We want a window cleaning robot to sell online under our own brand, about 50,000 a year. It's for people with big or awkward windows who don't want to lean out on a ladder. It clings to a vertical, framed pane, indoors or out, finds its own way over it and wipes as it goes. It has to work on panes down to 400 mm square and do a square metre in about five minutes. Whatever does the wiping gets washed, so the customer must be able to take it off and put it back by hand without lining anything up. One hand should be able to pull the robot off the glass while it is still holding on.

It runs from our 24 V, 3.75 A adapter with a 5.5 x 2.1 mm plug, and may draw 80 W. It drags its cord and rope, 0.3 kg together. If the power fails it must hang on for at least 15 minutes. If it does fall, a 4 mm safety rope catches it after a metre, so count on a 700 N jerk. Rooms can reach 40 °C.

Our parcel insert takes 330 x 165 x 135 mm, and the robot should weigh no more than 1.2 kg. Parcels get dropped, and I don't want returns because a knock underneath bent something that turns. The maker is a small-appliance moulder with its own assembly line. Its moulds open straight, with no sliding cores, so keep that in mind from the start.

---

**What has to hold it up**

The robot may weigh 1.2 kg and drags 0.3 kg of cord and rope, so I need roughly 13 to 15 N of friction just to hang, and more to walk. Wet cloth on glass gives perhaps 0.4. Everything else follows from how that friction is made and shared.

The obvious layout is a crawler: two rubber tracks, a suction chamber between them and a cloth behind. In a 330 x 165 mm footprint it would have more suction area than I end up with. But tracks, sliding seal and wiper are three sets of wearing parts, the tracks run on wet glass, and the cloth only drags. I choose two round cloth pads side by side, each of which is suction cup, wiper and foot. One pad stands while the other spins; the friction of the spinning pad swings the body about the standing one, and then they swap.

The parcel insert would allow pads of 164 mm. Pad torque rises with the cube of the diameter, so those would ask 1.4 times the torque of 147 mm pads. I take 147 mm, on centres 148 mm apart, which leaves 1 mm between them. The cloth is pressed on the glass only by an outer land, so the suction acts on a circle of about 129 mm. At 4.6 kPa that is 4,600 x π x 0.0645² = 60 N a pad, and 24 N of friction. Robot, cord and 4 N of drag ask 18 N. A 120 mm pad with the same land would hold only about 15 N.

**One fan, standing up**

A fan over each pad would need the same rim speed as a single one, and would take the room above the gears. I put one in the middle, fed from both pads by a duct between the two gear cases. A 76 mm impeller at 22,000 rpm has a rim speed of 88 m/s. Air at 1.2 kg/m³ then gives ρu² = 9.2 kPa, so the fan must turn half of that into suction. A 60 mm wheel at the same speed would give 2.9 kPa, and one pad would hold only 15 N, too little to walk. A still air guide with six diffuser passages and six return vanes recovers pressure behind the impeller.

The motor is a bought 545 can, 36 mm across and 50 long, upright on the fan housing. Its rear end stands 113 mm from the glass, which sets the 120 mm turret. The exhaust rises past the can and cools it, then leaves by slots in the turret's top. Impeller and shroud are glass-filled nylon, welded together; a plain ring at that rim speed would carry about 10 MPa. A knurled stainless hub joins them to the shaft. The impeller hides the motor's screws, so the fan is replaced as one unit.

**Turning the discs**

A spinning pad asks 24 N x 64.5 mm = 1.55 N m. A 385 can motor gives 15 mN m at 6,700 rpm. At 207 to 1 and an estimated efficiency of 0.56 that is 1.7 N m at 32 rpm, with 2.5 N m at the current limit. A single worm stage of 207 to 1 would need a wheel about 167 mm across at this module. So I split it: a one-start worm on 46 teeth, then 12 teeth on 54. The motor lies along the side of the body, and friction at the worm's 7.7° lead angle may not hold a resting disc, since a worm over half efficient can be driven back; shorting the motor only slows the creep, so the controller feeds it a small holding current. During a swing the standing disc's gears turn too, so its motor must run slowly along.

At peak the last mesh carries 2.5 / 0.027 = 93 N. The pinion is therefore sintered bronze, filled with oil and running on a 5 mm steel pin. The 54-tooth gear is nylon, 7.5 mm wide. The worm wheel is acetal; its helical teeth can't leave a straight-opening mould beside the straight-toothed socket for the pinion, so they are hobbed. An 8 mm stainless shaft runs in two 688 bearings with 20 mm between centres. The lower one goes in from below, so the suction presses it against a solid shoulder of the chassis.

**Knocks, hands and ropes**

A dropped parcel tips a wheel. After 1 mm the wheel meets a bumper ring under the chassis, before its hub takes the whole blow. Each wheel is ABS moulded round a toothed steel hub, with one screw.

The cloth is stretched over a polypropylene ring, which six latches hold on the wheel. Eight pointed dogs on the wheel meet 32 pointed teeth on the ring, so it finds its seat from any angle. The latches have sloping backs, so a hand can pull the ring off. The suction pulls on the ring with about 20 N outside the wheel's rim, and the latches must resist that when someone lifts the robot off.

The turret is the handle. Both pads together hold 120 N, so I load it with 130 N. Its four ears lie under bosses of the shell, and the pull presses them together instead of stretching the screws. Either end of the body has a tube with a 5 mm bore for the safety rope. Shell and chassis each form a length of it and must take 350 N each.

**Making it**

At 50,000 a year the plastics are injection moulded, mostly in ABS, with main walls 1.8 mm thick and drafted by 0.6° or more. Fan housing and air guide are glass-filled nylon, for the motor's heat. The housing has 0.2 mm of play all round on the ABS cover's spigot: of 0.1 mm, 30 °C of warming would take 0.07 mm and leave little for the two materials' different shrinkage. With no sliding cores, every hook needs a way out. The lead clips on the fan housing have openings beneath them, and the ring's latches spring off the core. One cover closes the air duct and both greased gear cases. The gear pins locate it, one in a round seat and one in a short slot, because two mouldings won't agree exactly over 200 mm. Films and foam are cut on steel-rule dies. Pinion and wheel hub are sintered, worm and shafts turned, and the motor plates stamped.

**Power and leads**

Fan 52 W, both drives together 20 W, and boards and charging 6 W make 78 W, or 3.3 A. A four-cell 14.8 V, 600 mAh pack takes over through a diode when the adapter fails; the discs then stop. The leads from one end to the other pass through channels beside the fan, and none crosses a turning joint. The fan's plug is of another family than the drive motors', so they can't be swapped. There are no encoders: an accelerometer measures each swing, and the motor current shows when the body meets the window's frame.

**Assembly and service**

Bearings, pins, shafts and motors go into the chassis from above, except the lower bearings. Then come side board, cover, fan unit, main board and battery. The shell lies beside the chassis while its long lead is plugged in, and six screws close it from below. Seals, wheels and pads go on last. Both wheels come off with one screw each.

**Check against the brief**

- Insert of 330 x 165 x 135 mm: met, 295 x 147 x 120 over pads and turret.
- 1.2 kg: not shown yet. The pieces add up to 1.08 kg, which the holding sums use. Leads, grease and the boards' small components aren't in that figure, and have 120 g left; they have to be weighed.
- 400 mm panes: met for room, since the longest dimension is 295 mm, and the pads' centres, 148 mm apart, have 400 - 147 = 253 mm each way to swing in.
- Holding while it walks: missed, by sum. The straight pull is covered, 24 N against 18. But the standing pad shares that friction with twist: about 0.8 N m from the body's weight when it lies level, some 0.5 N m from cord and rope if they hang at the far end, and up to 1.55 N m more from the spinning pad, which is all that the standing pad has. At worst that is 2.85 N m against 1.55, so it will creep round. This is the design's weakest point. A flap in the duct must throttle the spinning pad and let outside air in to it, since a wet cloth may leak too little for throttling alone, and that pad must turn so that its friction helps to carry the weight; how far to weaken it has to be worked out, and it costs wiping pressure. When the power fails the flap must open the duct fully and shut the outside air out, since one pad on the battery holds only 13.5 N, barely the weight.
- Five minutes a square metre: to be tested. If the disc turns 7.7 times as fast as the body swings, the moving pad travels 64 mm/s and wipes a square metre in about 106 s, before overlaps and reversals.
- 15 minutes without power: to be tested. By sum, 8.9 Wh at about 25 W is 21 minutes with new cells, and both pads then hold 27 N at 2.6 kPa.
- 24 V adapter and its plug: met. 80 W: open, because the sum is too tight. Fan and one drive take 66 W, boards and a charging battery about 6 W, and the standing disc's slow motor comes on top. Both drives at their 0.85 A limits while charging would take 52 + 2 x 0.85 x 24 + 6 = 99 W, or 4.1 A, more than the adapter gives. The controller therefore holds both drives together to 20 W, which makes 78 W in all and leaves 2 W for the estimate of boards and charging. But the fan is cut off only at 3 A, which at five sixths on is 60 W, and 86 W in all. Before release the controller must limit fan and drives together, and the draw of boards and charger must be measured.
- Finding its own way: to be tested, with the firmware.
- Outdoors: in dry weather only, since the turret's slots are open to rain. This stays open: the buyer has still to say whether dry weather is enough, and if not, the slots need a rain hood.
- Refitting at any angle: met. Latch force, and one-handed removal from the glass: to be tested.
- 700 N rope jerk and parcel drops: to be tested.
- 40 °C rooms: to be tested. I estimate 97 °C on the fan motor's can, the price of a small brushed motor worked hard, and that is about where ABS under it would soften. Fan housing and air guide are therefore glass-filled nylon, which costs more and shrinks differently, but keeps its shape under load to about 200 °C, some 100 °C above the can.
- Straight-opening moulds: met.

**To do next**

The model that follows doesn't have the flap yet, and all three points hold up its release.

1. Size the flap and try it on wet glass.
2. Run the fan in its nylon mouldings at 40 °C.
3. Have the controller limit fan and drives together, and measure the draw of boards and charger.

design.py (build123d, millimetres) builds the pieces and their assembly, and ends with product, the parts list, where each made piece names the folder of its shop programs. Its other words: bodies: what moves as one, the first standing still; joins: how the copies of a body hold; joints: a tree, each at 0 in the pose drawn; couples: gears, screws, belts and cables; cables: drawn only; order: each copy with the way it comes from, and how far; show: about six seconds of the product at work; stands: false if it is held, hung or bolted down; mounted: what a wall, door or bench holds; yearly: how many are made in a year; spec: the ratings, loads, sizes and flows of such a product; drives: what moves each axis. Part 1 of 3:

FILE: design.py
"""Twin-disc window cleaning robot. A central fan sucks it onto the glass through two cloth pads; the pads, turned in turn, wipe and walk."""

import functools
import math

from build123d import *


# ---------------------------------------------------------------- Sizes
# Heights count from the glass. Every piece of the body keeps these heights; the drive is drawn at +x and turned half round for -x.
WALL = 1.8
RIB = 1.2
ROOT = 0.7  # radius where a wall, rib or post meets its floor
DRAFT, SHUT_OFF = 0.6, 3  # the last is for faces where the mould's halves shut on each other
DISC_X = 74
ENDS = (180, 0)  # disc A at the panel end, disc B at the switch end
PILOT, SMALL_PILOT = 2.3, 1.75  # for tapping screws 2.9 and 2.2
CLEAR, SMALL_CLEAR, SCREW_HOLE = 3.3, 2.5, 3.4  # the last is for M3
POST_R, SMALL_POST_R = 3, 2.3
PILOT_DEPTH, CORE_R = 9.2, 1.7
BOARD_T = 1.6
FILM, LABEL_T = 0.5, 0.3

# Shell
SHELL_R, SEAM_Z, TOP_Z = 67, 30, 67
LEDGE_R, LEDGE_Z = 64.6, 40.5
SHOULDER_R, SHOULDER_FILLET = 59, 14
COLLAR_R, COLLAR_FOOT_R, COLLAR_Z = 43, 47, 72.5
EYE_X, EYE_W, ROPE_D = 134, 9, 5
ROPE_TUBE_R, SPIGOT_R, SPIGOT_L, SPIGOT_PLAY = 5.5, 3.85, 2, 0.2  # shell and chassis each carry a length of the tube, and a spigot joins the two
PANEL_R, PANEL_BITE_R = 37.5, 48
LAMP_D = 3
LAMPS = [(-96.5, 0), (-96.5, -10.5), (-90.4, -10.5), (-84.3, -10.5)]  # running, fault, charging, charged
RECEIVER, RECEIVER_D = (-80.5, 23), 16
BUZZER, SOUND_PITCH, SOUND_D = (-107.5, 31), 4, 1.7
POCKET_X, POCKET_W, POCKET_Z = 79.2, 13.6, 65.5
SWITCH_X, SWITCH_OPENING = 87.5, (13.5, 9)  # opening of a KCD11 rocker switch
JACK_X, JACK_D = 106.5, 10
WARNING_X, WARNING = 62, (24, 56)
CASE_SCREWS = [(0, 53), (0, -53), *((sx * 125.5, sy * 16.5) for sx in (1, -1) for sy in (1, -1))]

# Turret
TURRET_R, TURRET_DRAFT, TURRET_Z = 41.9, 1.7, 120  # its radius at the collar
TURRET_EDGE_Z, TURRET_FILLET, TURRET_DISC_R = 114.5, 4, 13
VENTS, VENT_R, VENT_W = 16, (20, 34.2), (3, 4.6)
FLUTES, FLUTE_DEPTH = 36, 0.55
EAR_Z, EAR_R, EAR_W = 58.5, 50, 10  # four ears inside the shell
FAN_LEAD_Y, FAN_LEAD_Z = 9, 62.6

# Chassis
CHASSIS_R, BOTTOM_Z, RIM_Z = 65.8, 20, 32
FLOOR_Z = BOTTOM_Z + WALL
WELL_D, WELL_Z = 7.2, 43.4
STRIP, STRIP_Y, STRIP_T = (40, 8.4), 58, 1.1
STRIP_GATE = (-16, STRIP_Y)  # on its back, over a hole in the chassis
UNDER_LAMPS = [(7.4, STRIP_Y), (14.7, STRIP_Y)]
UNDER_RECEIVER, UNDER_RECEIVER_D = (-8.2, STRIP_Y), 5.5
RATING, RATING_NOTCH = (40, 90), (14, 2)  # radius and depth of the notch at the screw well
CASE_R, CASE_LIMIT_R, DUCT_R, DUCT_Z, DUCT_WALL = 28.5, 61.5, 25, 41, 1.5  # gear case, its farthest corner, and the duct's half width
PORT_R, PORT_W, PORT_ARC = 33, 5, 76  # from each pad into the duct, past the gear case
SEAL_R, SEAL_W, SEAL_STRETCH, LIP_R, LIP_PRESS = 36.8, 2.6, 0.55, 45, 0.5
BUMPER_R, BUMPER_Z = 47.5, 16  # a knocked wheel meets this ring before its hub is strained
COVER_SCREWS = [(108, -27), (117.5, 4.5), (90, 56)]  # at each end
FAN_SCREWS = [(sx * 27, sy * 43) for sx in (1, -1) for sy in (1, -1)]

# Disc drive: worm 46 to 1, spur pair 4.5 to 1, in a closed and greased case
SPUR_M, PINION_TEETH, GEAR_TEETH, SHIFT = 1, 12, 54, 0.35
WORM_M, WHEEL_TEETH, WORM_PITCH_D = 0.8, 46, 6
WORM_BACKLASH, SPUR_BACKLASH = 0.15, 0.3  # the nylon gear swells in room air
LEAD_ANGLE = math.degrees(math.asin(WORM_M / WORM_PITCH_D))
AXIAL_M = WORM_M / math.cos(math.radians(LEAD_ANGLE))
LEAD, WHEEL_PITCH_R = math.pi * AXIAL_M, AXIAL_M * WHEEL_TEETH / 2
SPUR_CENTRES = SPUR_M * (PINION_TEETH + GEAR_TEETH) / 2
IDLER_ANGLE = 45
IDLER = (DISC_X + SPUR_CENTRES * math.cos(math.radians(IDLER_ANGLE)), SPUR_CENTRES * math.sin(math.radians(IDLER_ANGLE)))
IDLER_ROOM_R, PIN_D, PIN_L, PIN_Z = 20.3, 5, 24, 17.4
PIN_STEPS = (PIN_Z + 0.3, PIN_Z + PIN_L + 0.1)
PIN_PRESS_D, PIN_SLIP_D, PIN_STEP_D = 4.94, 5.05, 4.6  # tight in the chassis; the cover slides over it
PIN_SLOT, PIN_BOSS_R = 0.1, 4.3  # at the switch end the cover's seat is a slot, longer by so much each way; its ends prop the pin against the gears' forces
PINION_Z, GEAR_Z, WHEEL_FACE_Z = (26, 37), (26.1, 33.6), (34, 40)
PINION_BORE, PINION_PRESS, IDLER_PLAY = 5.1, 0.06, 0.3
WHEEL_HUB_R, WHEEL_WEB = (7.4, 9), 2.2  # the worm wheel's hub, inside and outside
MOTOR_X, MOTOR_Y, MOTOR_Z = 75, IDLER[1] + WHEEL_PITCH_R + WORM_PITCH_D / 2, sum(WHEEL_FACE_Z) / 2
MOTOR_D, MOTOR_L, MOTOR_PILOT, MOTOR_BOSS, MOTOR_HOLES = 27.7, 38, 10, 2.6, 16  # face of a 385 can motor
MOTOR_SHAFT_D, MOTOR_SHAFT_L, MOTOR_TAB = 3.17, 12, 9
SHAFT_BORE = MOTOR_SHAFT_D - 0.012  # press seat on the shaft of either motor
PLATE_T, CRADLE_X, WORM_ROOM, THRUST_LIP = 1.2, 46, 4.8, 1.3
WORM_HUB_D, WORM_HUB, WORM_NECK, WORM_THREAD, WORM_TIP, WORM_L = 6.5, 3.5, 14.5, (18, 27), 31, 35.6  # counted from the motor's face
TIP_BEARING, CLIP = (3, 7, 3), (1.9, 4.5, 0.5)  # 683, and an E-clip to DIN 6799
BEARING, SEAT_PRESS_D, SEAT_SLIP_D = (8, 16, 5), 15.92, 16.05  # 688; tight in the chassis, and the cover slides over the upper one
LOWER_BEARING_Z, UPPER_BEARING_Z = 17, 37
SHAFT_Z, SHAFT_TOP_Z, SHOULDER_D, COLLAR_D, COLLAR_Z0 = 9.5, 41.5, 9.8, 11.4, 23.8
WHEEL_SQUARE, WHEEL_SQUARE_Z = 6, 17.2
GEAR_SQUARE, GEAR_SEAT_Z = 8.2, (25.5, 36.2)
WHEEL_SCREW_L, TAP_DEPTH, TAP_DRILL, TAP_DRILL_DEPTH = 8, 7.5, 2.5, 9.5

# Pad
PAD_R, PAD_H, PAD_EDGE_R, CLOTH_T, HEM_R = 73.5, 13, 5.5, 2, 57
ELASTIC = (4, 1)
WHEEL_R, WHEEL_RIM_R, WHEEL_Z, DISC_T = 53.9, 53, 15, 1.5
AIR_HOLES, AIR_R, AIR_D = 8, 26, 12
INSERT_Z, INSERT_R, SPLINE_Z, SPLINE_R, SPLINES = 7.7, 5.6, (12.4, 14.4), 10, 12  # the wheel's steel hub
RING_R, RING_Z, RING_BORE_R, LAND_R, DECK_Z = 54.1, 17, 48.2, 61, 5
LATCHES, LATCH_ARC, BARB_R = 6, 8, 53.3
CROWN_TEETH, CROWN_Z, DOG_W = 32, (8, 12.8), 1.6  # foot and tip of the teeth's ramps
STUDS, STUD_R, STUD_H = 48, 65.5, 0.6

# Cover and fan
COVER_Z = DUCT_Z + WALL
HUMP_X, HUMP_R = 42, MOTOR_D / 2 + 0.1
BOWL_R, BOWL_FILLET, FLANGE_R, ROOF_Z, GASKET_T, GASKET_GAP = 46, 3.5, 47.3, 58, 1.5, 1
WALL_Z, GASKET_W = DUCT_Z - GASKET_GAP, 3.1  # the cover sits on its posts and the gear cases, and the foam on the duct's wall
THROAT_R, THROAT_Z = 27, 72
CHANNEL_Y, CHANNEL_W, CHANNEL_L, CHANNEL_WALL, CLIP_X, CLIP_Z = 47.1, 2, 30, 1.4, 12, 56.8  # for the leads, on both sides of the fan housing
IMPELLER_R, EYE_R, BLADES, BLADE_Z = 38, 11, 9, (44.5, 49.4)
SHROUD_Z, NECK_Z, BACK_T, WELD_DEPTH, WELD_SHEAR = 43.7, 40.5, 1.4, 0.7, 0.2
BALANCE_R, BALANCE_H = (32, 35), 0.7
VANES, VANE_R, VANE_Z, GUIDE_Z, HAT_R = 6, (38.7, 43.95), (44.6, 50.4), 52.3, 18.2
GUIDE_GATE = (22.5, 121)  # radius and angle of the air guide's gate, under an opening of the roof
FAN_D, FAN_L, FAN_PILOT, FAN_BOSS, FAN_HOLES = 35.8, 50, 13, 4.5, 25  # face of a 545 can motor
FAN_SHAFT_L, FAN_TAB = 15, 14
HUB_D, HUB_FLANGE_D = 6, 7.6

# Boards and battery
MAIN_Z = 47
MAIN_OUTLINE = [(-118, -28), (-44.5, -28), (-44.5, -18.5), (-49, -14), (-49, 52), (-101, 52), (-118, 35)]
MAIN_ON_CHASSIS, MAIN_ON_COVER = [(-114, 17), (-96, 46), (-53, 31)], [(-72, -14)]
SENSOR, SENSOR_GASKET = (-50.5, -22), (11, 5)
SOCKETS = {  # plug family, ways, middle of the pin row, turn
    "supply": ("VH", 4, (-62.5, 42), 90),
    "battery": ("XH", 3, (-54, -10), 90),
    "fan": ("XH", 2, (-54, FAN_LEAD_Y), 90),
    "motor A": ("PH", 2, (-66, -23), 0),  # another family than the fan's, so that their leads can't be swapped
    "motor B": ("PH", 2, (-70.5, 47), 0),
    "side": ("XH", 5, (-83.5, 47), 0),
}
PITCH, PLUG_H = {"PH": 2, "XH": 2.5, "VH": 3.96}, {"PH": 8, "XH": 9.5}
UPRIGHT_HEADERS = {"PH": (1.9, 4.5, 6, 0.6), "XH": (2.4, 5.75, 7, 0.8)}  # length beyond the ways, width, height, pin
VH_AXIS, VH_L = 4.5, 15
SIDE_Z, SIDE_SOCKET = 28.3, (-21, 54.5)
SIDE_OUTLINE = [(-38, 47), (-19, 47), (-19, 43), (19, 43), (19, 47), (27, 47), (27, 62.8), (-38, 62.8)]
SIDE_SCREWS = [(-34, 52), (23, 52)]
SWITCH_BOARD_Z, SWITCH_BOARD_X, SWITCH_BOARD_W = 51.4, (67, 115), 34
SWITCH_BOARD_SCREWS = [(92, 13), (92, -13)]
SWITCH_SOCKET = ("VH", 4, (71, 0), 270)
LUG_PITCH, SWITCH_BLADE, JACK_TAG = 7, (0.5, 3.7), (2.5, 0.5)  # flat terminals of the KCD11 and of the DC socket, along x and y
BATTERY, BATTERY_AT, TAPE, CUSHION_T = (54, 26, 25), (65, -44.5), (44, 18, 1), 6

BASE = (Align.CENTER, Align.CENTER, Align.MIN)


# ---------------------------------------------------------------- Features
def slope(height, draft=DRAFT):
    """How far a drafted wall leans over that height."""
    return height * math.tan(math.radians(draft))


def polar(r, angle):
    return r * math.cos(math.radians(angle)), r * math.sin(math.radians(angle))


def both_ends(points):
    return [(s * x, s * y) for s in (-1, 1) for x, y in points]


def level(z):
    return Plane.XY.offset(z)


def drafted(part, z0, z1, mode=Mode.ADD, draft=DRAFT):
    """Extrudes the last sketch from height z0 to z1, up or down; it narrows by the draft on its way."""
    faces, part.pending_faces, part.pending_face_planes = part.pending_faces, [], []
    solids = [Solid.extrude_taper(f if f.normal_at().Z > 0 else -f, (0, 0, abs(z1 - z0)), draft) for f in faces]
    add([(s if (s.center().Z > 0) == (z1 > z0) else s.mirror(Plane.XY)).moved(Pos(0, 0, z0)) for s in solids], mode=mode)


def prisms(sketches, z0, z1):
    """Several sketches, each extruded with draft, as one shape."""
    with BuildPart() as united:
        for sketch in sketches:
            with BuildSketch():
                add(sketch)
            drafted(united, z0, z1)
    return united.part


def posts(places, r, z0, z1, mode=Mode.ADD, draft=DRAFT):
    """Round posts or holes of radius r at z0, narrowing toward z1."""
    ends = (r, r - slope(abs(z1 - z0), draft))[:: 1 if z1 > z0 else -1]
    with Locations(*[(x, y, min(z0, z1)) for x, y in places]):
        if draft:
            Cone(*ends, abs(z1 - z0), align=BASE, mode=mode)
        else:
            Cylinder(r, abs(z1 - z0), align=BASE, mode=mode)


def holes(places, d, z0, z1, lead_in=0.0):
    """Straight holes from z0 to z1, with a chamfer at their mouth, z0."""
    posts(places, d / 2, z0, z1, Mode.SUBTRACT, 0)
    if lead_in:
        posts(places, d / 2 + lead_in, z0, z0 + math.copysign(lead_in, z1 - z0), Mode.SUBTRACT, 45)


def pilots(places, z):
    """Cored holes for tapping screws 2.9, down from height z."""
    posts(places, PILOT / 2 + 0.05, z, z - PILOT_DEPTH, Mode.SUBTRACT)
    posts(places, PILOT / 2 + 0.45, z, z - 0.4, Mode.SUBTRACT, 45)


def round_roots(part, z, radius=ROOT):
    """Rounds the corners where the last feature meets its floor, at height z."""
    fillet(part.edges(Select.LAST).filter_by(lambda edge: all(abs((edge @ t).Z - z) < 0.01 for t in (0, 0.5, 1))), radius)


def rooted_posts(places, r, z0, z1, mode=Mode.ADD):
    """Posts with a round root, of radius r where they stand on the floor z0."""
    sunk, foot = z0 + math.copysign(0.3, z0 - z1), r + ROOT + 0.1
    post = Solid.revolve(profile([(0, sunk), (foot, sunk), (foot, z0), (r, z0, ROOT), (r - slope(abs(z1 - z0)), z1), (0, z1)]), 360, Axis.Z)
    add([post.moved(Pos(x, y)) for x, y in places], mode=mode)


def drill_point(d, z):
    """The cone that a drill leaves above height z, on the piece's axis."""
    with Locations((0, 0, z)):
        Cone(d / 2, 0, 0.3 * d, align=BASE, mode=Mode.SUBTRACT)


def profile(points):
    """An upright section through (radius, height) points; a third number rounds that corner."""
    with BuildSketch() as section:
        Polygon(*[p[:2] for p in points], align=None)
        for r, z, radius in (p for p in points if len(p) == 3):
            fillet(section.vertices().sort_by_distance((r, z, 0))[0], radius)
    return Plane.XZ * section.face()


def turned(points, mode=Mode.ADD):
    revolve(profile(points), Axis.Z, mode=mode)


def oval(points):
    """The solid that a section sweeps round the body's outline: two half circles about the disc axes, and straight sides."""
    side = Rot(0, 0, -90) * profile(points)
    with BuildPart() as half:
        revolve(Pos(DISC_X, 0) * side, Axis((DISC_X, 0, 0), (0, 0, 1)), 180)
        extrude(Pos(DISC_X, 0) * side, 2 * DISC_X, dir=(-1, 0, 0))
        add(half.part.rotate(Axis.Z, 180))
    return half.part


def along_motor(section, x0, x1, mode):
    """Extrudes a section, drawn about the motor's axis, from x0 to x1 at both drives."""
    bar = Solid.extrude(Plane((x0, MOTOR_Y, MOTOR_Z), (0, 1, 0), (1, 0, 0)) * section, (x1 - x0, 0, 0))
    add([bar.rotate(Axis.Z, end) for end in ENDS], mode=mode)


def saddle(r):
    """A half-round seat that opens upward."""
    with BuildSketch() as seat:
        with BuildLine():
            arc = ThreePointArc((-r, 0), (0, -r), (r, 0))
            Polyline(arc @ 1, (r + slope(8, 1), 8), (-r - slope(8, 1), 8), arc @ 0)
        make_face()
    return seat.face()


def gear_outline(module, teeth, thinning, shift=0.0):
    """Involute teeth of 20 degrees with round roots; one tooth points along +x."""
    pressure = math.radians(20)
    pitch_r = module * teeth / 2
    base, root, tip = pitch_r * math.cos(pressure), pitch_r - module * (1.25 - shift), pitch_r + module * (1 + shift)
    involute = lambda a: math.tan(a) - a
    thickness = module * (math.pi / 2 + 2 * shift * math.tan(pressure)) - thinning
    half = lambda r: math.degrees(thickness / (2 * pitch_r) + involute(pressure) - involute(math.acos(min(base / r, 1))))
    foot, step = root + 0.25 * module, 360 / teeth
    flank = (foot, (foot + tip) / 2, tip)
    with BuildSketch() as outline:
        with BuildLine():
            for at in (k * step for k in range(teeth)):
                ThreePointArc(*[polar(r, at - half(r)) for r in flank])
                Line(polar(tip, at - half(tip)), polar(tip, at + half(tip)))
                ThreePointArc(*[polar(r, at + half(r)) for r in flank[::-1]])
                ThreePointArc(polar(foot, at + half(foot)), polar(root, at + step / 2), polar(foot, at + step - half(foot)))
        make_face()
    return outline.face()


# ---------------------------------------------------------------- Shell and turret
def turret_r(z):
    return TURRET_R - slope(z - COLLAR_Z, TURRET_DRAFT)


def pocket_outline(margin):
    with BuildSketch() as outline:
        with Locations((JACK_X, 0)):
            Circle(POCKET_W / 2 + margin)
            Rectangle(JACK_X - POCKET_X + margin, POCKET_W + 2 * margin, align=(Align.MAX, Align.CENTER))
    return outline.sketch


def panel_outline(margin):
    with BuildSketch() as outline:
        with Locations((-DISC_X, 0)):
            Circle(PANEL_R + margin)
        Circle(PANEL_BITE_R - margin, mode=Mode.SUBTRACT)
        fillet(outline.vertices().filter_by(lambda v: abs(v.Y) > 1), 1 + margin)
    return outline.sketch


EAR_PLACES = [polar(EAR_R, a) for a in range(45, 360, 90)]
EYES = both_ends([(EYE_X, 0)])
BATTERY_TOP = FLOOR_Z + TAPE[2] + BATTERY[2]


def rope_tubes(grown):
    """The outside of both rope tubes, with the web that ties each to the rim."""
    with BuildSketch() as tubes:
        with PolarLocations(EYE_X, 2):
            Circle(ROPE_TUBE_R + grown)
            Rectangle(5.4, 7 + 2 * grown, align=(Align.MIN, Align.CENTER))
    return tubes.sketch


@functools.cache
def shell_room():
    """The hollow inside the shell, round its posts, ribs and pockets."""
    ceiling, inner_r = TOP_Z - WALL, CHASSIS_R - 0.9
    with BuildPart() as room:
        add(oval([(0, SEAM_Z), (CHASSIS_R + 0.2, SEAM_Z), (CHASSIS_R + 0.15, RIM_Z, 0.4), (inner_r, RIM_Z), (inner_r - 0.15, LEDGE_Z - WALL, 1),
                  (LEDGE_R - 0.8 * WALL, LEDGE_Z - WALL), (SHOULDER_R - 0.8 * WALL, ceiling, SHOULDER_FILLET - WALL), (0, ceiling)]))
        # The turret comes in from below, through the collar
        turned([(0, ceiling - 1), (COLLAR_FOOT_R - 1, ceiling - 1), (TURRET_R + 0.35, COLLAR_Z - 3.5), (TURRET_R + 0.2, COLLAR_Z), (0, COLLAR_Z)])
        # Walls round the rope eyes and the switch pocket
        with BuildSketch():
            with PolarLocations(EYE_X + 5, 2):
                SlotCenterToCenter(10, EYE_W + 2 * WALL + 2 * slope(TOP_Z - LEDGE_Z, 1))
        drafted(room, TOP_Z, LEDGE_Z - WALL, Mode.SUBTRACT, 1)
        fillet(room.edges(Select.NEW).filter_by(lambda edge: edge.center().Z > LEDGE_Z), ROOT)
        with BuildSketch():
            add(rope_tubes(0.1))
        drafted(room, LEDGE_Z, RIM_Z, Mode.SUBTRACT)
        # Two ribs spread the rope's pull from each tube along the rim
        with BuildSketch():
            for sx, sy in ((1, 1), (1, -1), (-1, 1), (-1, -1)):
                SlotCenterPoint((sx * (EYE_X - 0.7), sy * 10.5), (sx * (EYE_X - 4), sy * 3), WALL + 0.1)
        drafted(room, TOP_Z, RIM_Z, Mode.SUBTRACT)
        with BuildSketch():
            add(pocket_outline(WALL))
        drafted(room, TOP_Z, POCKET_Z - WALL, Mode.SUBTRACT)
        # Posts for the case screws with their gussets
        posts(CASE_SCREWS, POST_R + slope(TOP_Z - WELL_Z), TOP_Z, WELL_Z, Mode.SUBTRACT)
        with BuildSketch():
            for x, y in CASE_SCREWS:
                with Locations(Pos(x, y) * Rot(0, 0, math.degrees(math.atan2(y, x - max(-DISC_X, min(x, DISC_X)))))):
                    Rectangle(10, RIB + 0.2, align=(Align.MIN, Align.CENTER))
        drafted(room, TOP_Z, 55.5, Mode.SUBTRACT)
        # Grid of ribs on the battery's cushion
        with BuildSketch():
            with Locations((BATTERY_AT[0], BATTERY_AT[1] - 7)), GridLocations(12, 0, 4, 1):
                Rectangle(RIB + 0.1, 22)
            with Locations(BATTERY_AT), GridLocations(0, 8, 1, 2):
                Rectangle(40, RIB + 0.1)
        drafted(room, TOP_Z, BATTERY_TOP + CUSHION_T - 0.5, Mode.SUBTRACT)
        # Bosses for turret and switch board
        rooted_posts(EAR_PLACES, SMALL_POST_R + 0.1, ceiling, EAR_Z + WALL, Mode.SUBTRACT)
        rooted_posts(SWITCH_BOARD_SCREWS, SMALL_POST_R + 0.15, ceiling, SWITCH_BOARD_Z + BOARD_T, Mode.SUBTRACT)
        # Core pins
        posts(CASE_SCREWS, PILOT / 2 + 0.05, WELL_Z, 63.8)
        posts(CASE_SCREWS, PILOT / 2 + 0.4, WELL_Z, WELL_Z + 0.4, draft=45)
        posts(EAR_PLACES, SMALL_PILOT / 2, EAR_Z + WALL, ceiling + 0.6, draft=0)
        posts(SWITCH_BOARD_SCREWS, SMALL_PILOT / 2 + 0.03, SWITCH_BOARD_Z + BOARD_T, ceiling)
    return room.part


def make_shell():
    with BuildPart() as shell:
        add(oval([(0, SEAM_Z), (SHELL_R, SEAM_Z), (SHELL_R - 0.2, LEDGE_Z, 1.2), (LEDGE_R, LEDGE_Z), (SHOULDER_R, TOP_Z, SHOULDER_FILLET), (0, TOP_Z)]))
        # The collar blends the top into the turret
        with BuildSketch(Plane.XZ):
            with BuildLine():
                blend = RadiusArc((COLLAR_R, COLLAR_Z), (COLLAR_FOOT_R + 0.6, TOP_Z - 0.15), -5.8)
                Polyline(blend @ 1, (0, TOP_Z - 0.15), (0, COLLAR_Z), blend @ 0)
            make_face()
        revolve(axis=Axis.Z)
        add(shell_room(), mode=Mode.SUBTRACT)
        # Rope eyes
        with BuildSketch():
            with PolarLocations(EYE_X + 5, 2):
                SlotCenterToCenter(10, EYE_W + 2 * slope(TOP_Z - LEDGE_Z, 1))
        drafted(shell, TOP_Z, LEDGE_Z, Mode.SUBTRACT, 1)
        posts(EYES, SPIGOT_R, RIM_Z, RIM_Z - SPIGOT_L, draft=2)
        holes(EYES, ROPE_D, LEDGE_Z, RIM_Z - SPIGOT_L, 0.6)
        # Pocket for switch and socket
        with BuildSketch():
            add(pocket_outline(0))
        drafted(shell, TOP_Z, POCKET_Z, Mode.SUBTRACT, 3)
        with BuildSketch(level(POCKET_Z)):
            with Locations((SWITCH_X, 0)):
                Rectangle(*SWITCH_OPENING)
            with Locations((JACK_X, 0)):
                Circle(JACK_D / 2 + 0.15)
        extrude(amount=-WALL, mode=Mode.SUBTRACT)
        # Bed of the panel, with its windows, and the sound holes
        extrude(Pos(0, 0, TOP_Z - FILM) * panel_outline(0.3), 1, dir=(0, 0, 1), mode=Mode.SUBTRACT)
        holes(LAMPS, LAMP_D + 0.1, TOP_Z, TOP_Z - WALL)
        holes([RECEIVER], RECEIVER_D + 0.1, TOP_Z, TOP_Z - WALL)
        holes([BUZZER, *((BUZZER[0] + dx, BUZZER[1] + dy) for dx, dy in (polar(SOUND_PITCH, a) for a in range(30, 360, 60)))], SOUND_D, TOP_Z, TOP_Z - 4)
    return shell.part


def dome(inset):
    """The turret's outside, or the face that lies so far within it."""
    rim, top = TURRET_DISC_R + 0.3, TURRET_Z - inset
    corner = (turret_r(TURRET_EDGE_Z) - inset, TURRET_EDGE_Z - 0.7 * inset)
    with BuildSketch() as section:
        with BuildLine():
            crown = RadiusArc((rim, top), corner, 140)
            Polyline(crown @ 1, (turret_r(EAR_Z) - inset, EAR_Z), (0, EAR_Z), (0, top - FILM), (rim - 0.1 - inset, top - FILM), crown @ 0)
        make_face()
        fillet(section.vertices().sort_by_distance((*corner, 0))[0], TURRET_FILLET - inset)
    return Plane.XZ * section.face()


@functools.cache
def turret_room():
    with BuildPart() as room:
        revolve(dome(WALL), Axis.Z)
        # Notch for the fan's leads
        with BuildSketch():
            with Locations((-TURRET_R + 2, FAN_LEAD_Y)):
                Rectangle(8, 9)
        drafted(room, EAR_Z, TOP_Z - WALL, draft=3)
    return room.part


def make_turret():
    with BuildPart() as turret:
        revolve(dome(0), Axis.Z)
        with BuildSketch(level(EAR_Z)):
            with PolarLocations(EAR_R - 6, len(EAR_PLACES), 45):
                SlotCenterToCenter(10, EAR_W)
        extrude(amount=WALL)
        # The turret is the handle, so each ear has two ribs
        with BuildSketch():
            with PolarLocations(EAR_R - 6, len(EAR_PLACES), 45), GridLocations(0, EAR_W - RIB - 0.4, 1, 2):
                Rectangle(10, RIB)
        drafted(turret, EAR_Z + WALL, EAR_Z + WALL + 4)
        add(turret_room(), mode=Mode.SUBTRACT)
        holes(EAR_PLACES, SMALL_CLEAR, EAR_Z, EAR_Z + WALL)
        # Flutes, which run out below the rounded edge
        flute_top = TURRET_EDGE_Z - TURRET_FILLET
        root = TURRET_R - FLUTE_DEPTH - slope(flute_top - COLLAR_Z) / math.sin(math.radians(55))
        with BuildSketch():
            with PolarLocations(root, FLUTES, 180 / FLUTES):
                Polygon((0, 0), polar(3.6, -55), polar(3.6, 55), align=None)
        drafted(turret, flute_top, COLLAR_Z, Mode.SUBTRACT)
        # Vents
        with BuildSketch(level(flute_top)):
            with PolarLocations(0, VENTS):
                add(vent_outline())
        extrude(amount=TURRET_Z - flute_top, mode=Mode.SUBTRACT)
    return turret.part


def vent_outline():
    (r0, r1), (w0, w1) = VENT_R, VENT_W
    with BuildSketch() as vent:
        with BuildLine():
            inner = ThreePointArc((r0, w0 / 2), (r0 - w0 / 2, 0), (r0, -w0 / 2))
            outer = ThreePointArc((r1, -w1 / 2), (r1 + w1 / 2, 0), (r1, w1 / 2))
            Line(inner @ 1, outer @ 0)
            Line(outer @ 1, inner @ 0)
        make_face()
    return vent.sketch


def make_turret_disc():
    with BuildPart() as disc:
        Cylinder(TURRET_DISC_R, FILM, align=BASE)
    return disc.part


def make_panel():
    with BuildPart() as panel:
        extrude(panel_outline(0), FILM, dir=(0, 0, 1))
        holes(LAMPS, LAMP_D + 0.1, 0, FILM)
        holes([RECEIVER], RECEIVER_D + 0.1, 0, FILM)
    return panel.part


def sheet(length, width, thickness, corner):
    with BuildPart() as piece:
        with BuildSketch():
            RectangleRounded(length, width, corner)
        extrude(amount=thickness)
    return piece.part


def make_warning_label():
    return sheet(*WARNING, LABEL_T, 0.6)


def make_rating_label():
    r, depth = RATING_NOTCH
    with BuildPart() as label:
        add(sheet(*RATING, LABEL_T, 2))
        holes([(0, depth - r - RATING[1] / 2)], 2 * r, 0, LABEL_T)
    return label.part


def make_lamp_guide():
    """Four clear rods on one bridge, which lead the main board's lamps to the panel; its top face lies at z = 0."""
    with BuildPart() as guide:
        with BuildSketch():
            SlotCenterPoint(LAMPS[2], LAMPS[3], 5.6)
            SlotCenterPoint(((LAMPS[0][0] + LAMPS[1][0]) / 2, (LAMPS[0][1] + LAMPS[1][1]) / 2), LAMPS[0], 5.6)
        extrude(amount=-WALL)
        posts(LAMPS, LAMP_D / 2 - 0.05, 0, WALL, draft=0)
        posts(LAMPS, LAMP_D / 2 + 0.1, -WALL, -14, draft=1)
    return guide.part


def make_receiver_window():
    r = RECEIVER_D / 2 - 0.05
    with BuildPart() as window:
        turned([(0, WALL), (r - 0.3, WALL), (r, WALL - 0.3), (r, 0), (r + 2, 0), (r + 2, -RIB), (r - 1.4, -RIB), (r - 1.5, WALL - RIB), (0, WALL - RIB)])
    return window.part


# ---------------------------------------------------------------- Chassis and cover
DISC_AXES = both_ends([(DISC_X, 0)])
WORM_END, TIP_END = MOTOR_X + WORM_TIP, MOTOR_X + WORM_L + 0.5
PLATE_FRONT = MOTOR_X + PLATE_T + 0.1
BAY_END, BAY_W, POCKET_END = PLATE_FRONT + 2.7, MOTOR_D + 5.4, WORM_END - THRUST_LIP
LOWER_SEAT_TOP, LOWER_LIP_Z = LOWER_BEARING_Z + BEARING[2], COLLAR_Z0 - 0.2
CORED_POSTS = [(both_ends(COVER_SCREWS) + FAN_SCREWS, DUCT_Z - PILOT_DEPTH - RIB), (MAIN_ON_CHASSIS[:2], MAIN_Z - PILOT_DEPTH - RIB),
               (both_ends([(WORM_END + 2.6, MOTOR_Y)]), MOTOR_Z - TIP_BEARING[1] / 2 - WALL)]  # hollow from below, under the pads


def drive_rectangles(spans):
    """At both drives, a rectangle along the motor's axis for each (x from, x to, width)."""
    with BuildSketch() as shapes:
        for x0, x1, width in spans:
            with Locations(*both_ends([((x0 + x1) / 2, MOTOR_Y)])):
                Rectangle(x1 - x0, width)
    return shapes.sketch


def case_shapes(margin):
    """The rooms of output gear, idler and worm in both gear cases, as their inside grown by the margin."""
    with BuildSketch() as rooms:
        with Locations(*DISC_AXES):
            Circle(CASE_R + margin)
    with BuildSketch() as lobes:
        with Locations(*both_ends([IDLER])):
            Circle(IDLER_ROOM_R + margin)
    x0, x1, y0, y1 = BAY_END - margin, POCKET_END + margin, IDLER[1], MOTOR_Y + WORM_ROOM + margin
    with BuildSketch() as pockets:
        with Locations(*both_ends([((x0 + x1) / 2, (y0 + y1) / 2)])):
            RectangleRounded(x1 - x0, y1 - y0, 1.1 + margin)
    return rooms.sketch, lobes.sketch, pockets.sketch


def tip_blocks():
    """The blocks that carry the worms' tip bearings; their far corners follow the shell."""
    with BuildSketch() as blocks:
        add(drive_rectangles([(POCKET_END + 0.3, TIP_END + DUCT_WALL, TIP_BEARING[1] + 4)]))
        SlotCenterToCenter(2 * DISC_X, 2 * CASE_LIMIT_R, mode=Mode.INTERSECT)
    return blocks.sketch


def duct_outline(margin):
    """The duct between the two gear cases, as its inside grown by the margin."""
    with BuildSketch() as duct:
        Rectangle(2 * DISC_X, 2 * (DUCT_R + margin))
        with Locations(*DISC_AXES):
            Circle(CASE_R + DUCT_WALL - margin, mode=Mode.SUBTRACT)
    with BuildSketch() as rounded:
        add(duct.faces().sort_by(SortBy.AREA)[-1])
        fillet(rounded.vertices().filter_by(lambda v: abs(v.Y) > 1), 1.3 + margin)
    return rounded.sketch


def make_chassis():
    lean, inner_r = slope(DUCT_Z - FLOOR_Z), CHASSIS_R - WALL
    with BuildPart() as chassis:
        add(oval([(0, BOTTOM_Z), (CHASSIS_R - 0.25, BOTTOM_Z, 3), (CHASSIS_R, RIM_Z - 0.3), (CHASSIS_R - 0.3, RIM_Z), (inner_r, RIM_Z), (inner_r - 0.2, FLOOR_Z, 1), (0, FLOOR_Z)]))
        rooted_posts(DISC_AXES, BUMPER_R + 1.5, BOTTOM_Z, BUMPER_Z)
        posts(DISC_AXES, BUMPER_R, BUMPER_Z, BOTTOM_Z, Mode.SUBTRACT)
        round_roots(chassis, BOTTOM_Z)
        # Two closed gear cases with their motor bays, and the air duct between them
        with BuildSketch() as duct:
            Rectangle(2 * DISC_X, 2 * (DUCT_R + DUCT_WALL + lean))
        add(prisms([*case_shapes(DUCT_WALL + lean), duct.sketch], FLOOR_Z, DUCT_Z))
        round_roots(chassis, FLOOR_Z)
        blocks = [(MOTOR_X - WALL, BAY_END + DUCT_WALL, BAY_W), (CRADLE_X, CRADLE_X + WALL, BAY_W)]
        add(prisms([drive_rectangles(blocks), tip_blocks()], FLOOR_Z, DUCT_Z))
        add(prisms([*case_shapes(0), duct_outline(0)], DUCT_Z, FLOOR_Z), mode=Mode.SUBTRACT)
        round_roots(chassis, FLOOR_Z)
        slots = [(MOTOR_X - 0.1 - lean, PLATE_FRONT + lean, MOTOR_D + 0.2 + 2 * lean), (MOTOR_X, BAY_END + ROOT + 0.5, MOTOR_PILOT + 1)]
        add(prisms([drive_rectangles([slot]) for slot in slots], DUCT_Z, FLOOR_Z), mode=Mode.SUBTRACT)
        with BuildSketch(level(WALL_Z)):
            add(duct_outline(GASKET_W - 0.7))
            offset(amount=0.2)
        extrude(amount=GASKET_GAP, mode=Mode.SUBTRACT)
        along_motor(saddle(MOTOR_D / 2 + 0.05), CRADLE_X - 1, MOTOR_X, Mode.SUBTRACT)
        # The tip bearing lies between two lips, and takes the worm's thrust both ways
        along_motor(saddle(TIP_BEARING[1] / 2), WORM_END - 0.05, WORM_END + TIP_BEARING[2] + 0.05, Mode.SUBTRACT)
        along_motor(saddle(CLIP[1] / 2 + 0.4), POCKET_END - 1, TIP_END, Mode.SUBTRACT)
        rooted_posts(both_ends(COVER_SCREWS) + FAN_SCREWS, POST_R + lean, FLOOR_Z, DUCT_Z)
        pilots(both_ends(COVER_SCREWS) + FAN_SCREWS, DUCT_Z)
        # Each disc: the lower bearing goes in from below, so that its shoulder takes the suction's thrust
        rooted_posts(DISC_AXES, BEARING[1] / 2 + WALL, FLOOR_Z, LOWER_LIP_Z)
        rooted_posts(DISC_AXES, BEARING[1] / 2 + WALL, BOTTOM_Z, LOWER_BEARING_Z)
        with BuildSketch(level(FLOOR_Z)):
            with Locations(*DISC_AXES), PolarLocations(CASE_R / 2 + 4.5, 8, 22.5):
                Rectangle(CASE_R - 9, RIB)
        extrude(amount=LOWER_LIP_Z - FLOOR_Z)
        holes(DISC_AXES, SEAT_PRESS_D, LOWER_BEARING_Z, LOWER_SEAT_TOP, 0.4)
        holes(DISC_AXES, 13, LOWER_SEAT_TOP, LOWER_SEAT_TOP + 0.3)
        holes(DISC_AXES, SHOULDER_D + 0.6, LOWER_SEAT_TOP, LOWER_LIP_Z)
        # Air port, seal groove and the idler's pin
        with BuildSketch(level(BOTTOM_Z)):
            with PolarLocations(DISC_X, 2):
                SlotArc(Edge.make_three_point_arc(*[polar(PORT_R, 180 + k * PORT_ARC / 2) for k in (-1, 0, 1)]), PORT_W)
        extrude(amount=WALL + ROOT, mode=Mode.SUBTRACT)
        for r0, r1, depth in ((SEAL_R - 0.9, SEAL_R + SEAL_STRETCH, 2.4), (SEAL_R + SEAL_W + SEAL_STRETCH, SEAL_R + SEAL_W + SEAL_STRETCH + 1.3, 1.4)):
            with BuildSketch(level(BOTTOM_Z)):
                with Locations(*DISC_AXES):
                    Circle(r1)
                    Circle(r0, mode=Mode.SUBTRACT)
            extrude(amount=-depth)
        rooted_posts(both_ends([IDLER]), PIN_BOSS_R, FLOOR_Z, PINION_Z[0])
        posts(both_ends([IDLER]), PIN_BOSS_R - 0.3, BOTTOM_Z, BUMPER_Z)
        holes(both_ends([IDLER]), PIN_PRESS_D, PINION_Z[0], PIN_STEPS[0], 0.3)
        holes(both_ends([IDLER]), PIN_STEP_D, PINION_Z[0], PIN_STEPS[0] - 0.6)
        # Screw wells, and the rope tubes, which ribs tie to the wells beside them
        with BuildSketch():
            for x, y in CASE_SCREWS[2:]:
                SlotCenterPoint(((x + math.copysign(EYE_X - 2, x)) / 2, 0.56 * y), (x, y), WALL)
        drafted(chassis, FLOOR_Z, RIM_Z - 0.5)
        round_roots(chassis, FLOOR_Z)
        rooted_posts(CASE_SCREWS, WELL_D / 2 + 1.8, FLOOR_Z, WELL_Z)
        with BuildSketch():
            add(rope_tubes(-0.2))
        drafted(chassis, FLOOR_Z - 0.3, RIM_Z)
        posts(CASE_SCREWS, WELL_D / 2, BOTTOM_Z, WELL_Z - WALL, Mode.SUBTRACT)
        round_roots(chassis, WELL_Z - WALL, 0.5)
        holes(CASE_SCREWS, CLEAR, WELL_Z - WALL, WELL_Z)
        holes(EYES, ROPE_D, BOTTOM_Z, RIM_Z, 0.6)
        posts(EYES, SPIGOT_R + SPIGOT_PLAY, RIM_Z, RIM_Z - SPIGOT_L - 0.2, Mode.SUBTRACT, 2)
        posts(EYES, SPIGOT_R + SPIGOT_PLAY + 0.3, RIM_Z, RIM_Z - 0.4, Mode.SUBTRACT, 45)
        # Posts for the boards, and the battery's ribs
        rooted_posts(MAIN_ON_CHASSIS, POST_R + slope(MAIN_Z - FLOOR_Z), FLOOR_Z, MAIN_Z)
        pilots(MAIN_ON_CHASSIS, MAIN_Z)
        posts(MAIN_ON_CHASSIS[2:], PILOT / 2 + 0.05, MAIN_Z, FLOOR_Z + 1.5, Mode.SUBTRACT)  # it stands over the seal, and is cored from above
        for places, top in CORED_POSTS:
            posts(places, CORE_R, BOTTOM_Z, top, Mode.SUBTRACT)
            round_roots(chassis, top)
        rooted_posts(SIDE_SCREWS, SMALL_POST_R + 0.1, FLOOR_Z, SIDE_Z)
        holes(SIDE_SCREWS, SMALL_PILOT, SIDE_Z, FLOOR_Z, 0.3)
        with BuildSketch():
            with Locations(BATTERY_AT):
                with GridLocations(BATTERY[0] + 3, 0, 2, 1):
                    Rectangle(RIB + 0.2, 16)
                with Locations((0, -BATTERY[1] / 2 - 1.5)):
                    Rectangle(30, RIB + 0.2)
        drafted(chassis, FLOOR_Z, FLOOR_Z + 7)
        round_roots(chassis, FLOOR_Z)
        # Bed and windows of the lamp strip
        with BuildSketch(level(BOTTOM_Z)):
            with Locations((0, STRIP_Y)):
                RectangleRounded(STRIP[0] + 0.3, STRIP[1] + 0.3, 0.8)
        extrude(amount=0.6, mode=Mode.SUBTRACT)
        holes([*UNDER_LAMPS, STRIP_GATE], LAMP_D + 0.1, FLOOR_Z, BOTTOM_Z)
        holes([UNDER_RECEIVER], UNDER_RECEIVER_D + 0.1, FLOOR_Z, BOTTOM_Z)
    return chassis.part


def make_lamp_strip():
    with BuildPart() as strip:
        with BuildSketch():
            with Locations((0, STRIP_Y)):
                RectangleRounded(*STRIP, 0.7)
        extrude(amount=STRIP_T)
        holes(CASE_SCREWS[:1], WELL_D + 0.4, 0, STRIP_T)
        holes(UNDER_LAMPS, LAMP_D + 0.1, 0, STRIP_T)
        holes([UNDER_RECEIVER], UNDER_RECEIVER_D + 0.1, 0, STRIP_T)
    return strip.part


def make_under_window():
    """Lenses for the two lamps and the receiver that look through the glass, on one bridge, whose underside lies at z = 0."""
    x0, x1 = UNDER_RECEIVER[0] - 4, UNDER_LAMPS[1][0] + 3
    with BuildPart() as window:
        with BuildSketch():
            with Locations(((x0 + x1) / 2, STRIP_Y + 0.2)):
                RectangleRounded(x1 - x0, 8, 1)
            with Locations(CASE_SCREWS[0]):
                Circle(WELL_D / 2 + 1.9 + ROOT, mode=Mode.SUBTRACT)
        extrude(amount=RIB)
        posts(UNDER_LAMPS, LAMP_D / 2 - 0.05, 0, -2.4, draft=0)
        posts([UNDER_RECEIVER], UNDER_RECEIVER_D / 2 - 0.05, 0, -2.4, draft=0)
        posts([UNDER_RECEIVER], UNDER_RECEIVER_D / 2 - 1.2, RIB, -RIB, Mode.SUBTRACT)
    return window.part


def humps(r, x0, x1, z0, draft=1, corner=0.0):
    """A round roof over each drive, from height z0 up; its ends lean in, and the far one may have a round corner."""
    with BuildPart() as roof:
        with BuildSketch():
            with Locations(((x0 + x1) / 2, MOTOR_Y)):
                Rectangle(x1 - x0, 2 * r + 2)
        drafted(roof, z0, MOTOR_Z + r + 1, draft=draft)
        with Locations(Pos((x0 + x1) / 2, MOTOR_Y, MOTOR_Z) * Rot(0, 90, 0)):
            Cylinder(r, x1 - x0 + 2, mode=Mode.INTERSECT)
        if corner:
            fillet(roof.faces().sort_by(Axis.X)[-1].edges().filter_by(GeomType.LINE, reverse=True), corner)
    return [roof.part.rotate(Axis.Z, end) for end in ENDS]


def cover_rooms():
    """The hollows over the motors and the worms."""
    return humps(HUMP_R, HUMP_X - 1, BAY_END, DUCT_Z, corner=ROOT) + humps(WORM_ROOM, MOTOR_X, POCKET_END, DUCT_Z)


def make_cover():
    """Lid of the duct and of both gear cases; it slides off its bearings and pins once the screws are out."""
    idlers, seat_z, pin_mouth = both_ends([IDLER]), UPPER_BEARING_Z + BEARING[2] + 0.2, PINION_Z[1] + IDLER_PLAY
    with BuildPart() as cover:
        with BuildSketch(level(DUCT_Z)):
            add([*case_shapes(DUCT_WALL), tip_blocks(), drive_rectangles([(HUMP_X, BAY_END + 2, BAY_W)])])
            Rectangle(2 * DISC_X, 2 * (DUCT_R + GASKET_W - 0.5))
            Circle(FLANGE_R)
            for x, y in both_ends(COVER_SCREWS):
                inward = (Vector(math.copysign(DISC_X, x), 0) - Vector(x, y)).normalized()
                SlotCenterPoint(Vector(x, y) + 8 * inward, (x, y), 2 * POST_R + 0.8)
            for x, y in FAN_SCREWS:
                SlotCenterPoint((0.9 * x, 0.9 * y), (x, y), 2 * POST_R + 1.6)
        extrude(amount=WALL)
        add(humps(HUMP_R + WALL, HUMP_X, BAY_END + 2, DUCT_Z) + humps(WORM_ROOM + WALL, MOTOR_X, POCKET_END + WALL, DUCT_Z))
        add(cover_rooms(), mode=Mode.SUBTRACT)
        # Pads that hold the worms' tip bearings down
        with Locations(*[(x, y, DUCT_Z) for x, y in both_ends([(WORM_END + TIP_BEARING[2] / 2, MOTOR_Y)])]):
            Box(TIP_BEARING[2] - 0.6, 5, DUCT_Z - MOTOR_Z - TIP_BEARING[1] / 2, align=(Align.CENTER, Align.CENTER, Align.MAX))
        # Seats of the upper bearings, with a tapered way in
        rooted_posts(DISC_AXES, BEARING[1] / 2 + WALL, DUCT_Z, UPPER_BEARING_Z)
        rooted_posts(DISC_AXES, BEARING[1] / 2 + WALL, COVER_Z, seat_z + 2.2)
        holes(DISC_AXES, SEAT_SLIP_D, UPPER_BEARING_Z, seat_z, 0.5)
        fillet(cover.edges().filter_by(GeomType.CIRCLE).filter_by_position(Axis.Z, seat_z - 0.01, seat_z + 0.01), 0.3)
        posts(DISC_AXES, SEAT_SLIP_D / 2 + slope(2.2, 2), UPPER_BEARING_Z, UPPER_BEARING_Z + 2.2, Mode.SUBTRACT, 2)
        posts(DISC_AXES, 6.7, seat_z, seat_z + 0.5, Mode.SUBTRACT, 30)
        # The idlers' pins locate the cover: one in a round seat, the other in a slot that points at it and takes up the mouldings' shrinkage
        rooted_posts(idlers, PIN_BOSS_R, DUCT_Z, pin_mouth)
        posts(idlers, PIN_D / 2 + 1.6, COVER_Z, PIN_STEPS[1] + 2)
        for wider, top, draft in ((slope(PIN_STEPS[1] - pin_mouth), PIN_STEPS[1], DRAFT), (0.4, pin_mouth + 0.4, 45)):
            with BuildSketch():
                with Locations(idlers[0]):
                    Circle(PIN_SLIP_D / 2 + wider)
                with Locations(idlers[1]):
                    SlotCenterToCenter(2 * PIN_SLOT, PIN_SLIP_D + 2 * wider, rotation=math.degrees(math.atan2(IDLER[1], IDLER[0])))
            drafted(cover, pin_mouth, top, Mode.SUBTRACT, draft)
        holes(idlers, PIN_STEP_D, pin_mouth, PIN_STEPS[1] + 0.6)
        # Fan inlet, and the floor of the diffuser, which is also the spigot for the fan housing
        turned([(VANE_R[0], COVER_Z), (BOWL_R - WALL - 0.2, COVER_Z), (BOWL_R - WALL - 0.2, VANE_Z[0] - 0.3), (BOWL_R - WALL - 0.5, VANE_Z[0]), (VANE_R[0], VANE_Z[0])])
        round_roots(cover, COVER_Z, 0.5)
        holes([(0, 0)], 2 * (EYE_R + RIB + 0.4), COVER_Z, DUCT_Z, 0.4)
        # Grid of ribs at the switch end
        with BuildSketch(level(COVER_Z)):
            with Locations((DISC_X, 0)):
                with GridLocations(28, 0, 2, 1):
                    Rectangle(RIB, 46)
                with GridLocations(0, 28, 1, 2):
                    Rectangle(46, RIB)
                with PolarLocations(16.2, 4):
                    Rectangle(13.6, RIB)
        extrude(amount=1)
        # Boss for the main board, and the pressure sensor's chimney
        rooted_posts(MAIN_ON_COVER, POST_R + 0.1, COVER_Z, MAIN_Z)
        posts(MAIN_ON_COVER, POST_R, DUCT_Z, MAIN_Z - PILOT_DEPTH - 1.4)
        pilots(MAIN_ON_COVER, MAIN_Z)
        rooted_posts([SENSOR], SENSOR_GASKET[0] / 2 - 0.8, COVER_Z, MAIN_Z - GASKET_GAP)
        posts([SENSOR], SENSOR_GASKET[1] / 2 + 0.5, MAIN_Z - GASKET_GAP, COVER_Z, Mode.SUBTRACT)
        holes([SENSOR], 2, COVER_Z, DUCT_Z)
        holes(both_ends(COVER_SCREWS) + FAN_SCREWS, CLEAR, COVER_Z, DUCT_Z)
    return cover.part


def washer(outside, bore, thickness):
    with BuildPart() as ring:
        Cylinder(outside / 2, thickness, align=BASE)
        holes([(0, 0)], bore, 0, thickness)
    return ring.part


FAN_GASKET = (2 * FLANGE_R, 2 * (BOWL_R - WALL))


def make_fan_gasket():
    return washer(*FAN_GASKET, GASKET_T)


def make_duct_gasket():
    """Lies on the duct's wall, and shuts the air off from both gear cases."""
    with BuildPart() as gasket:
        extrude(duct_outline(GASKET_W - 0.7), GASKET_T, dir=(0, 0, 1))
        extrude(duct_outline(-0.7), GASKET_T, dir=(0, 0, 1), mode=Mode.SUBTRACT)
    return gasket.part


def make_sensor_gasket():
    return washer(*SENSOR_GASKET, GASKET_T)


def make_battery_tape():
    return sheet(*TAPE, 2)


def make_battery_cushion():
    """Soft foam between the pack and the shell's ribs; it gives the cells 3 mm to swell."""
    return sheet(*TAPE[:2], CUSHION_T, 2)


# ---------------------------------------------------------------- Fan
FLANGE_Z = COVER_Z + GASKET_GAP
CLIPS = [(sx * CLIP_X, sy * CHANNEL_Y) for sx in (1, -1) for sy in (1, -1)]


def along_channels(points, spans, mode=Mode.ADD):
    """Extrudes a section of (distance outward from the channel's middle, height) over each (x from, x to), on both sides of the fan."""
    section = Rot(0, 0, 90) * profile([(CHANNEL_Y + out, z) for out, z in points])
    add([Solid.extrude(Pos(x0, 0) * section, (x1 - x0, 0, 0)).rotate(Axis.Z, end) for x0, x1 in spans for end in ENDS], mode=mode)


def clip_windows():
    """The room under each barb, down through the channel's floor; its back lies in the channel's wall, and its three free sides lean."""
    height = CLIP_Z - FLANGE_Z
    with BuildPart() as window:
        for z, lean, back in ((FLANGE_Z, slope(height, SHUT_OFF), slope(height)), (CLIP_Z, 0, 0)):
            with BuildSketch(level(z)), Locations((0, CHANNEL_Y - 0.05 - lean)):
                Rectangle(3 + 2 * lean, CHANNEL_W / 2 + 0.25 + lean + back, align=(Align.CENTER, Align.MIN))
        loft(ruled=True)
    return [window.part.moved(Pos(x, 0)).rotate(Axis.Z, end) for x in (CLIP_X, -CLIP_X) for end in ENDS]

def make_fan_housing():
    """The air comes in along the air guide's vanes under the roof, and rises between six ribs along the motor."""
    lean, inner_r, half, floor = slope(ROOF_Z - FLANGE_Z), BOWL_R - WALL, CHANNEL_W / 2, FLANGE_Z + WALL
    with BuildPart() as housing:
        turned([(0, ROOF_Z), (BOWL_R - lean, ROOF_Z, BOWL_FILLET), (BOWL_R, floor, ROOT), (FLANGE_R, floor), (FLANGE_R, FLANGE_Z),
                (inner_r, FLANGE_Z), (inner_r - lean, ROOF_Z - WALL, BOWL_FILLET - WALL), (0, ROOF_Z - WALL)])
        with BuildSketch(level(FLANGE_Z)):
            for x, y in FAN_SCREWS:
                SlotCenterPoint((0.96 * x, 0.96 * y), (x, y), 2 * POST_R + 1.6)
            Rectangle(CHANNEL_L, 2 * (CHANNEL_Y + half + CHANNEL_WALL))
            Circle(BOWL_R, mode=Mode.SUBTRACT)
        extrude(amount=WALL)
        # A channel on each side keeps the leads from the case screws' posts; two barbs shut them in
        with BuildSketch():
            with Locations(*both_ends([(0, CHANNEL_Y + half + CHANNEL_WALL / 2 - 0.05)])):
                Rectangle(CHANNEL_L, CHANNEL_WALL + 0.1)
            with Locations(*[(x, y - math.copysign(half + 1.6, y)) for x, y in CLIPS]):
                Rectangle(RIB + 0.2, 3)
        drafted(housing, floor, ROOF_Z)
        along_channels([(0, CLIP_Z), (half + 0.3, CLIP_Z), (half + 0.3, ROOF_Z), (half - 0.1, ROOF_Z), (0, CLIP_Z + 0.4)], [(s * CLIP_X - 1.4, s * CLIP_X + 1.4) for s in (1, -1)])
        add(clip_windows(), mode=Mode.SUBTRACT)
        # A fork holds the fan's leads in line with the turret's notch
        with BuildSketch():
            with Locations((-37, FAN_LEAD_Y)), GridLocations(0, 3 + RIB + 0.1, 1, 2):
                Rectangle(7, RIB + 0.1)
        drafted(housing, ROOF_Z, FAN_LEAD_Z + 1.6)
        posts(FAN_SCREWS, POST_R, FLANGE_Z, COVER_Z)  # stops, which set the gasket's squeeze
        holes(FAN_SCREWS, CLEAR, floor, COVER_Z)
        turned([(THROAT_R, ROOF_Z - 0.3), (THROAT_R + 3, ROOF_Z - 0.3), (THROAT_R + 3, ROOF_Z), (THROAT_R + 1.8, ROOF_Z, ROOT), (THROAT_R + 1.6, THROAT_Z), (THROAT_R + 0.2, THROAT_Z)])
        with BuildSketch():
            with PolarLocations(THROAT_R + 1, 2):
                Rectangle(6, 10)
        drafted(housing, THROAT_Z, THROAT_Z - 4, Mode.SUBTRACT, 5)
        with BuildSketch(level(ROOF_Z)):
            Circle(THROAT_R - 0.4)
            Circle(FAN_D / 2 + 0.6, mode=Mode.SUBTRACT)
            with PolarLocations(THROAT_R - 4, VANES, 30):
                Rectangle(14, 2.6, mode=Mode.SUBTRACT)
        extrude(amount=-WALL, mode=Mode.SUBTRACT)
        with BuildSketch():
            with PolarLocations(FAN_D / 2 + 0.2, VANES, 30):
                Rectangle(THROAT_R + 0.8 - FAN_D / 2 - 0.2, 1.5, align=(Align.MIN, Align.CENTER))
        drafted(housing, ROOF_Z, ROOF_Z + 8)
        holes([(0, 0)], FAN_PILOT + 0.1, ROOF_Z, ROOF_Z - WALL, 0.4)
        holes(both_ends([(FAN_HOLES / 2, 0)]), SCREW_HOLE, ROOF_Z, ROOF_Z - WALL)
    return housing.part


def all_round(face, count):
    return [face.rotate(Axis.Z, k * 360 / count) for k in range(count)]


def curved_strip(stations, width):
    """A strip with round ends along the arc through three (radius, angle) stations."""
    with BuildSketch() as strip:
        SlotArc(Edge.make_three_point_arc(*[polar(r, a) for r, a in stations]), width)
    return strip.face()


HAT_Z = ROOF_Z - WALL - RIB


def make_air_guide():
    """Stands still over the impeller. Six diffuser passages round its rim widen to nearly twice their throat and slow the swirling air;
    it then rises past the plate, and six return vanes lead it inward without swirl. The motor's screws hold it."""
    (r0, r1), plate_top, roof = VANE_R, GUIDE_Z + BACK_T, ROOF_Z - WALL
    face, back = [(r0 - 0.1, 0), (r0 + 1.4, 45), (r1 - 1.25, 80)], [(r0 + 1.1, 0), (r0 + 2.7, 45), (r1, 80)]
    with BuildSketch() as vane:
        with BuildLine():
            inner, outer = (ThreePointArc(*[polar(*station) for station in side]) for side in (face, back))
            Line(inner @ 0, outer @ 0)
            Line(inner @ 1, outer @ 1)
        make_face()
    with BuildSketch() as riser:
        with BuildLine():
            edge = ThreePointArc(*[(inner @ t + outer @ t) / 2 for t in (0.5, 0.75, 0.98)])
            Polyline(edge @ 1, polar(r1 + 2, 78), polar(r1 + 8, 60), polar(r1 + 2, 40), edge @ 0)
        make_face()
    with BuildPart() as guide:
        turned([(0, roof), (HAT_R, roof), (HAT_R, plate_top), (r1 - 0.2, plate_top), (r1 - 0.3, VANE_Z[1]), (r0 + 0.3, VANE_Z[1]), (r0 + 0.25, GUIDE_Z),
                (HAT_R - BACK_T, GUIDE_Z), (HAT_R - BACK_T, HAT_Z), (0, HAT_Z)])
        with BuildSketch():
            add(all_round(riser.face(), VANES))
        drafted(guide, VANE_Z[1], plate_top, Mode.SUBTRACT)
        with BuildSketch():
            add(all_round(vane.face(), VANES))
        drafted(guide, plate_top, VANE_Z[0], draft=0.9)
        extrude([Pos(0, 0, plate_top) * f for f in all_round(curved_strip([(r1 - 2.3, 82), (33, 109), (HAT_R - 0.3, 123)], RIB), VANES)], roof - plate_top, dir=(0, 0, 1))
        posts([polar(*GUIDE_GATE)], 1.3, plate_top, roof)
        holes([(0, 0)], FAN_PILOT + 0.1, roof, HAT_Z, 0.3)
        holes(both_ends([(FAN_HOLES / 2, 0)]), SCREW_HOLE, roof, HAT_Z)
    return guide.part


def blade_outlines(width):
    """Blades that curve back from a fan turning anticlockwise."""
    return all_round(curved_strip([(EYE_R + 1.8, 0), (25, -42), (IMPELLER_R - 1.3, -64)], width), BLADES)


HUB_Z = (ROOF_Z - FAN_SHAFT_L, ROOF_Z - FAN_SHAFT_L + 1, BLADE_Z[1] + BACK_T)  # underside, shoulder, top
HUB_PROFILE = [(HUB_D / 2 - 0.4, HUB_Z[2]), (HUB_D / 2, HUB_Z[2] - 0.4), (HUB_D / 2, HUB_Z[1]), (HUB_FLANGE_D / 2, HUB_Z[1]), (HUB_FLANGE_D / 2, HUB_Z[0])]
BLADE_TIP_W = RIB - 2 * slope(BLADE_Z[1] - BLADE_Z[0])


def make_impeller():
    """Once it is welded and on its hub, it is balanced to G6.3 by nicking the bead on its back"""
    (r0, r1), back = BALANCE_R, HUB_Z[2]
    with BuildPart() as impeller:
        turned([(0, HUB_Z[1]), (4.5, HUB_Z[1]), (4.7, BLADE_Z[1], 1.5), (IMPELLER_R, BLADE_Z[1]), (IMPELLER_R, back),
                (r1 + 0.3, back), (r1, back + BALANCE_H), (r0, back + BALANCE_H), (r0 - 0.3, back), (7.3, back), (7, back + BALANCE_H), (0, back + BALANCE_H)])
        with BuildSketch():
            add(blade_outlines(RIB))
        drafted(impeller, BLADE_Z[1], BLADE_Z[0])
        round_roots(impeller, BLADE_Z[1], RIB / 2)
        holes([(0, 0)], HUB_D - 0.06, HUB_Z[1], back + BALANCE_H, 0.3)
    return impeller.part


def make_impeller_hub():
    """Its knurl drives the impeller, and its flange takes the pull toward the inlet. The press stops when the ram on the flange meets the shaft's end."""
    with BuildPart() as hub:
        turned([(0, HUB_Z[2]), *HUB_PROFILE, (0, HUB_Z[0])])
        holes([(0, 0)], SHAFT_BORE, HUB_Z[2], HUB_Z[0], 0.3)
    return hub.part


def make_shroud(shear=0.0):
    """Drawn as welded. As moulded, its grooves are narrower than the blades by the shear, which the ultrasonic weld melts; its neck runs in the cover's inlet."""
    top = BLADE_Z[0] + WELD_DEPTH
    with BuildPart() as shroud:
        turned([(EYE_R + 0.05, NECK_Z), (EYE_R + RIB - 0.05, NECK_Z), (EYE_R + RIB, SHROUD_Z), (IMPELLER_R, SHROUD_Z), (IMPELLER_R, top), (EYE_R, top, 0.7)])
        with BuildSketch(level(BLADE_Z[0])):
            add(blade_outlines(BLADE_TIP_W - shear))
        extrude(amount=1, mode=Mode.SUBTRACT)
    return shroud.part


# ---------------------------------------------------------------- Disc drive
def make_motor_plate():
    """Slides into the chassis; its origin lies on the motor's axis and +y is up."""
    with BuildPart() as plate:
        with BuildSketch() as outline:
            Circle(MOTOR_D / 2)
            Rectangle(MOTOR_D, MOTOR_Z - FLOOR_Z, align=(Align.CENTER, Align.MAX))
            fillet(outline.vertices().group_by(Axis.Y)[0], 1.5)
        extrude(amount=PLATE_T)
        holes([(0, 0)], MOTOR_PILOT + 0.1, 0, PLATE_T)
        holes(both_ends([(0, MOTOR_HOLES / 2)]), 2.7, 0, PLATE_T)
    return plate.part
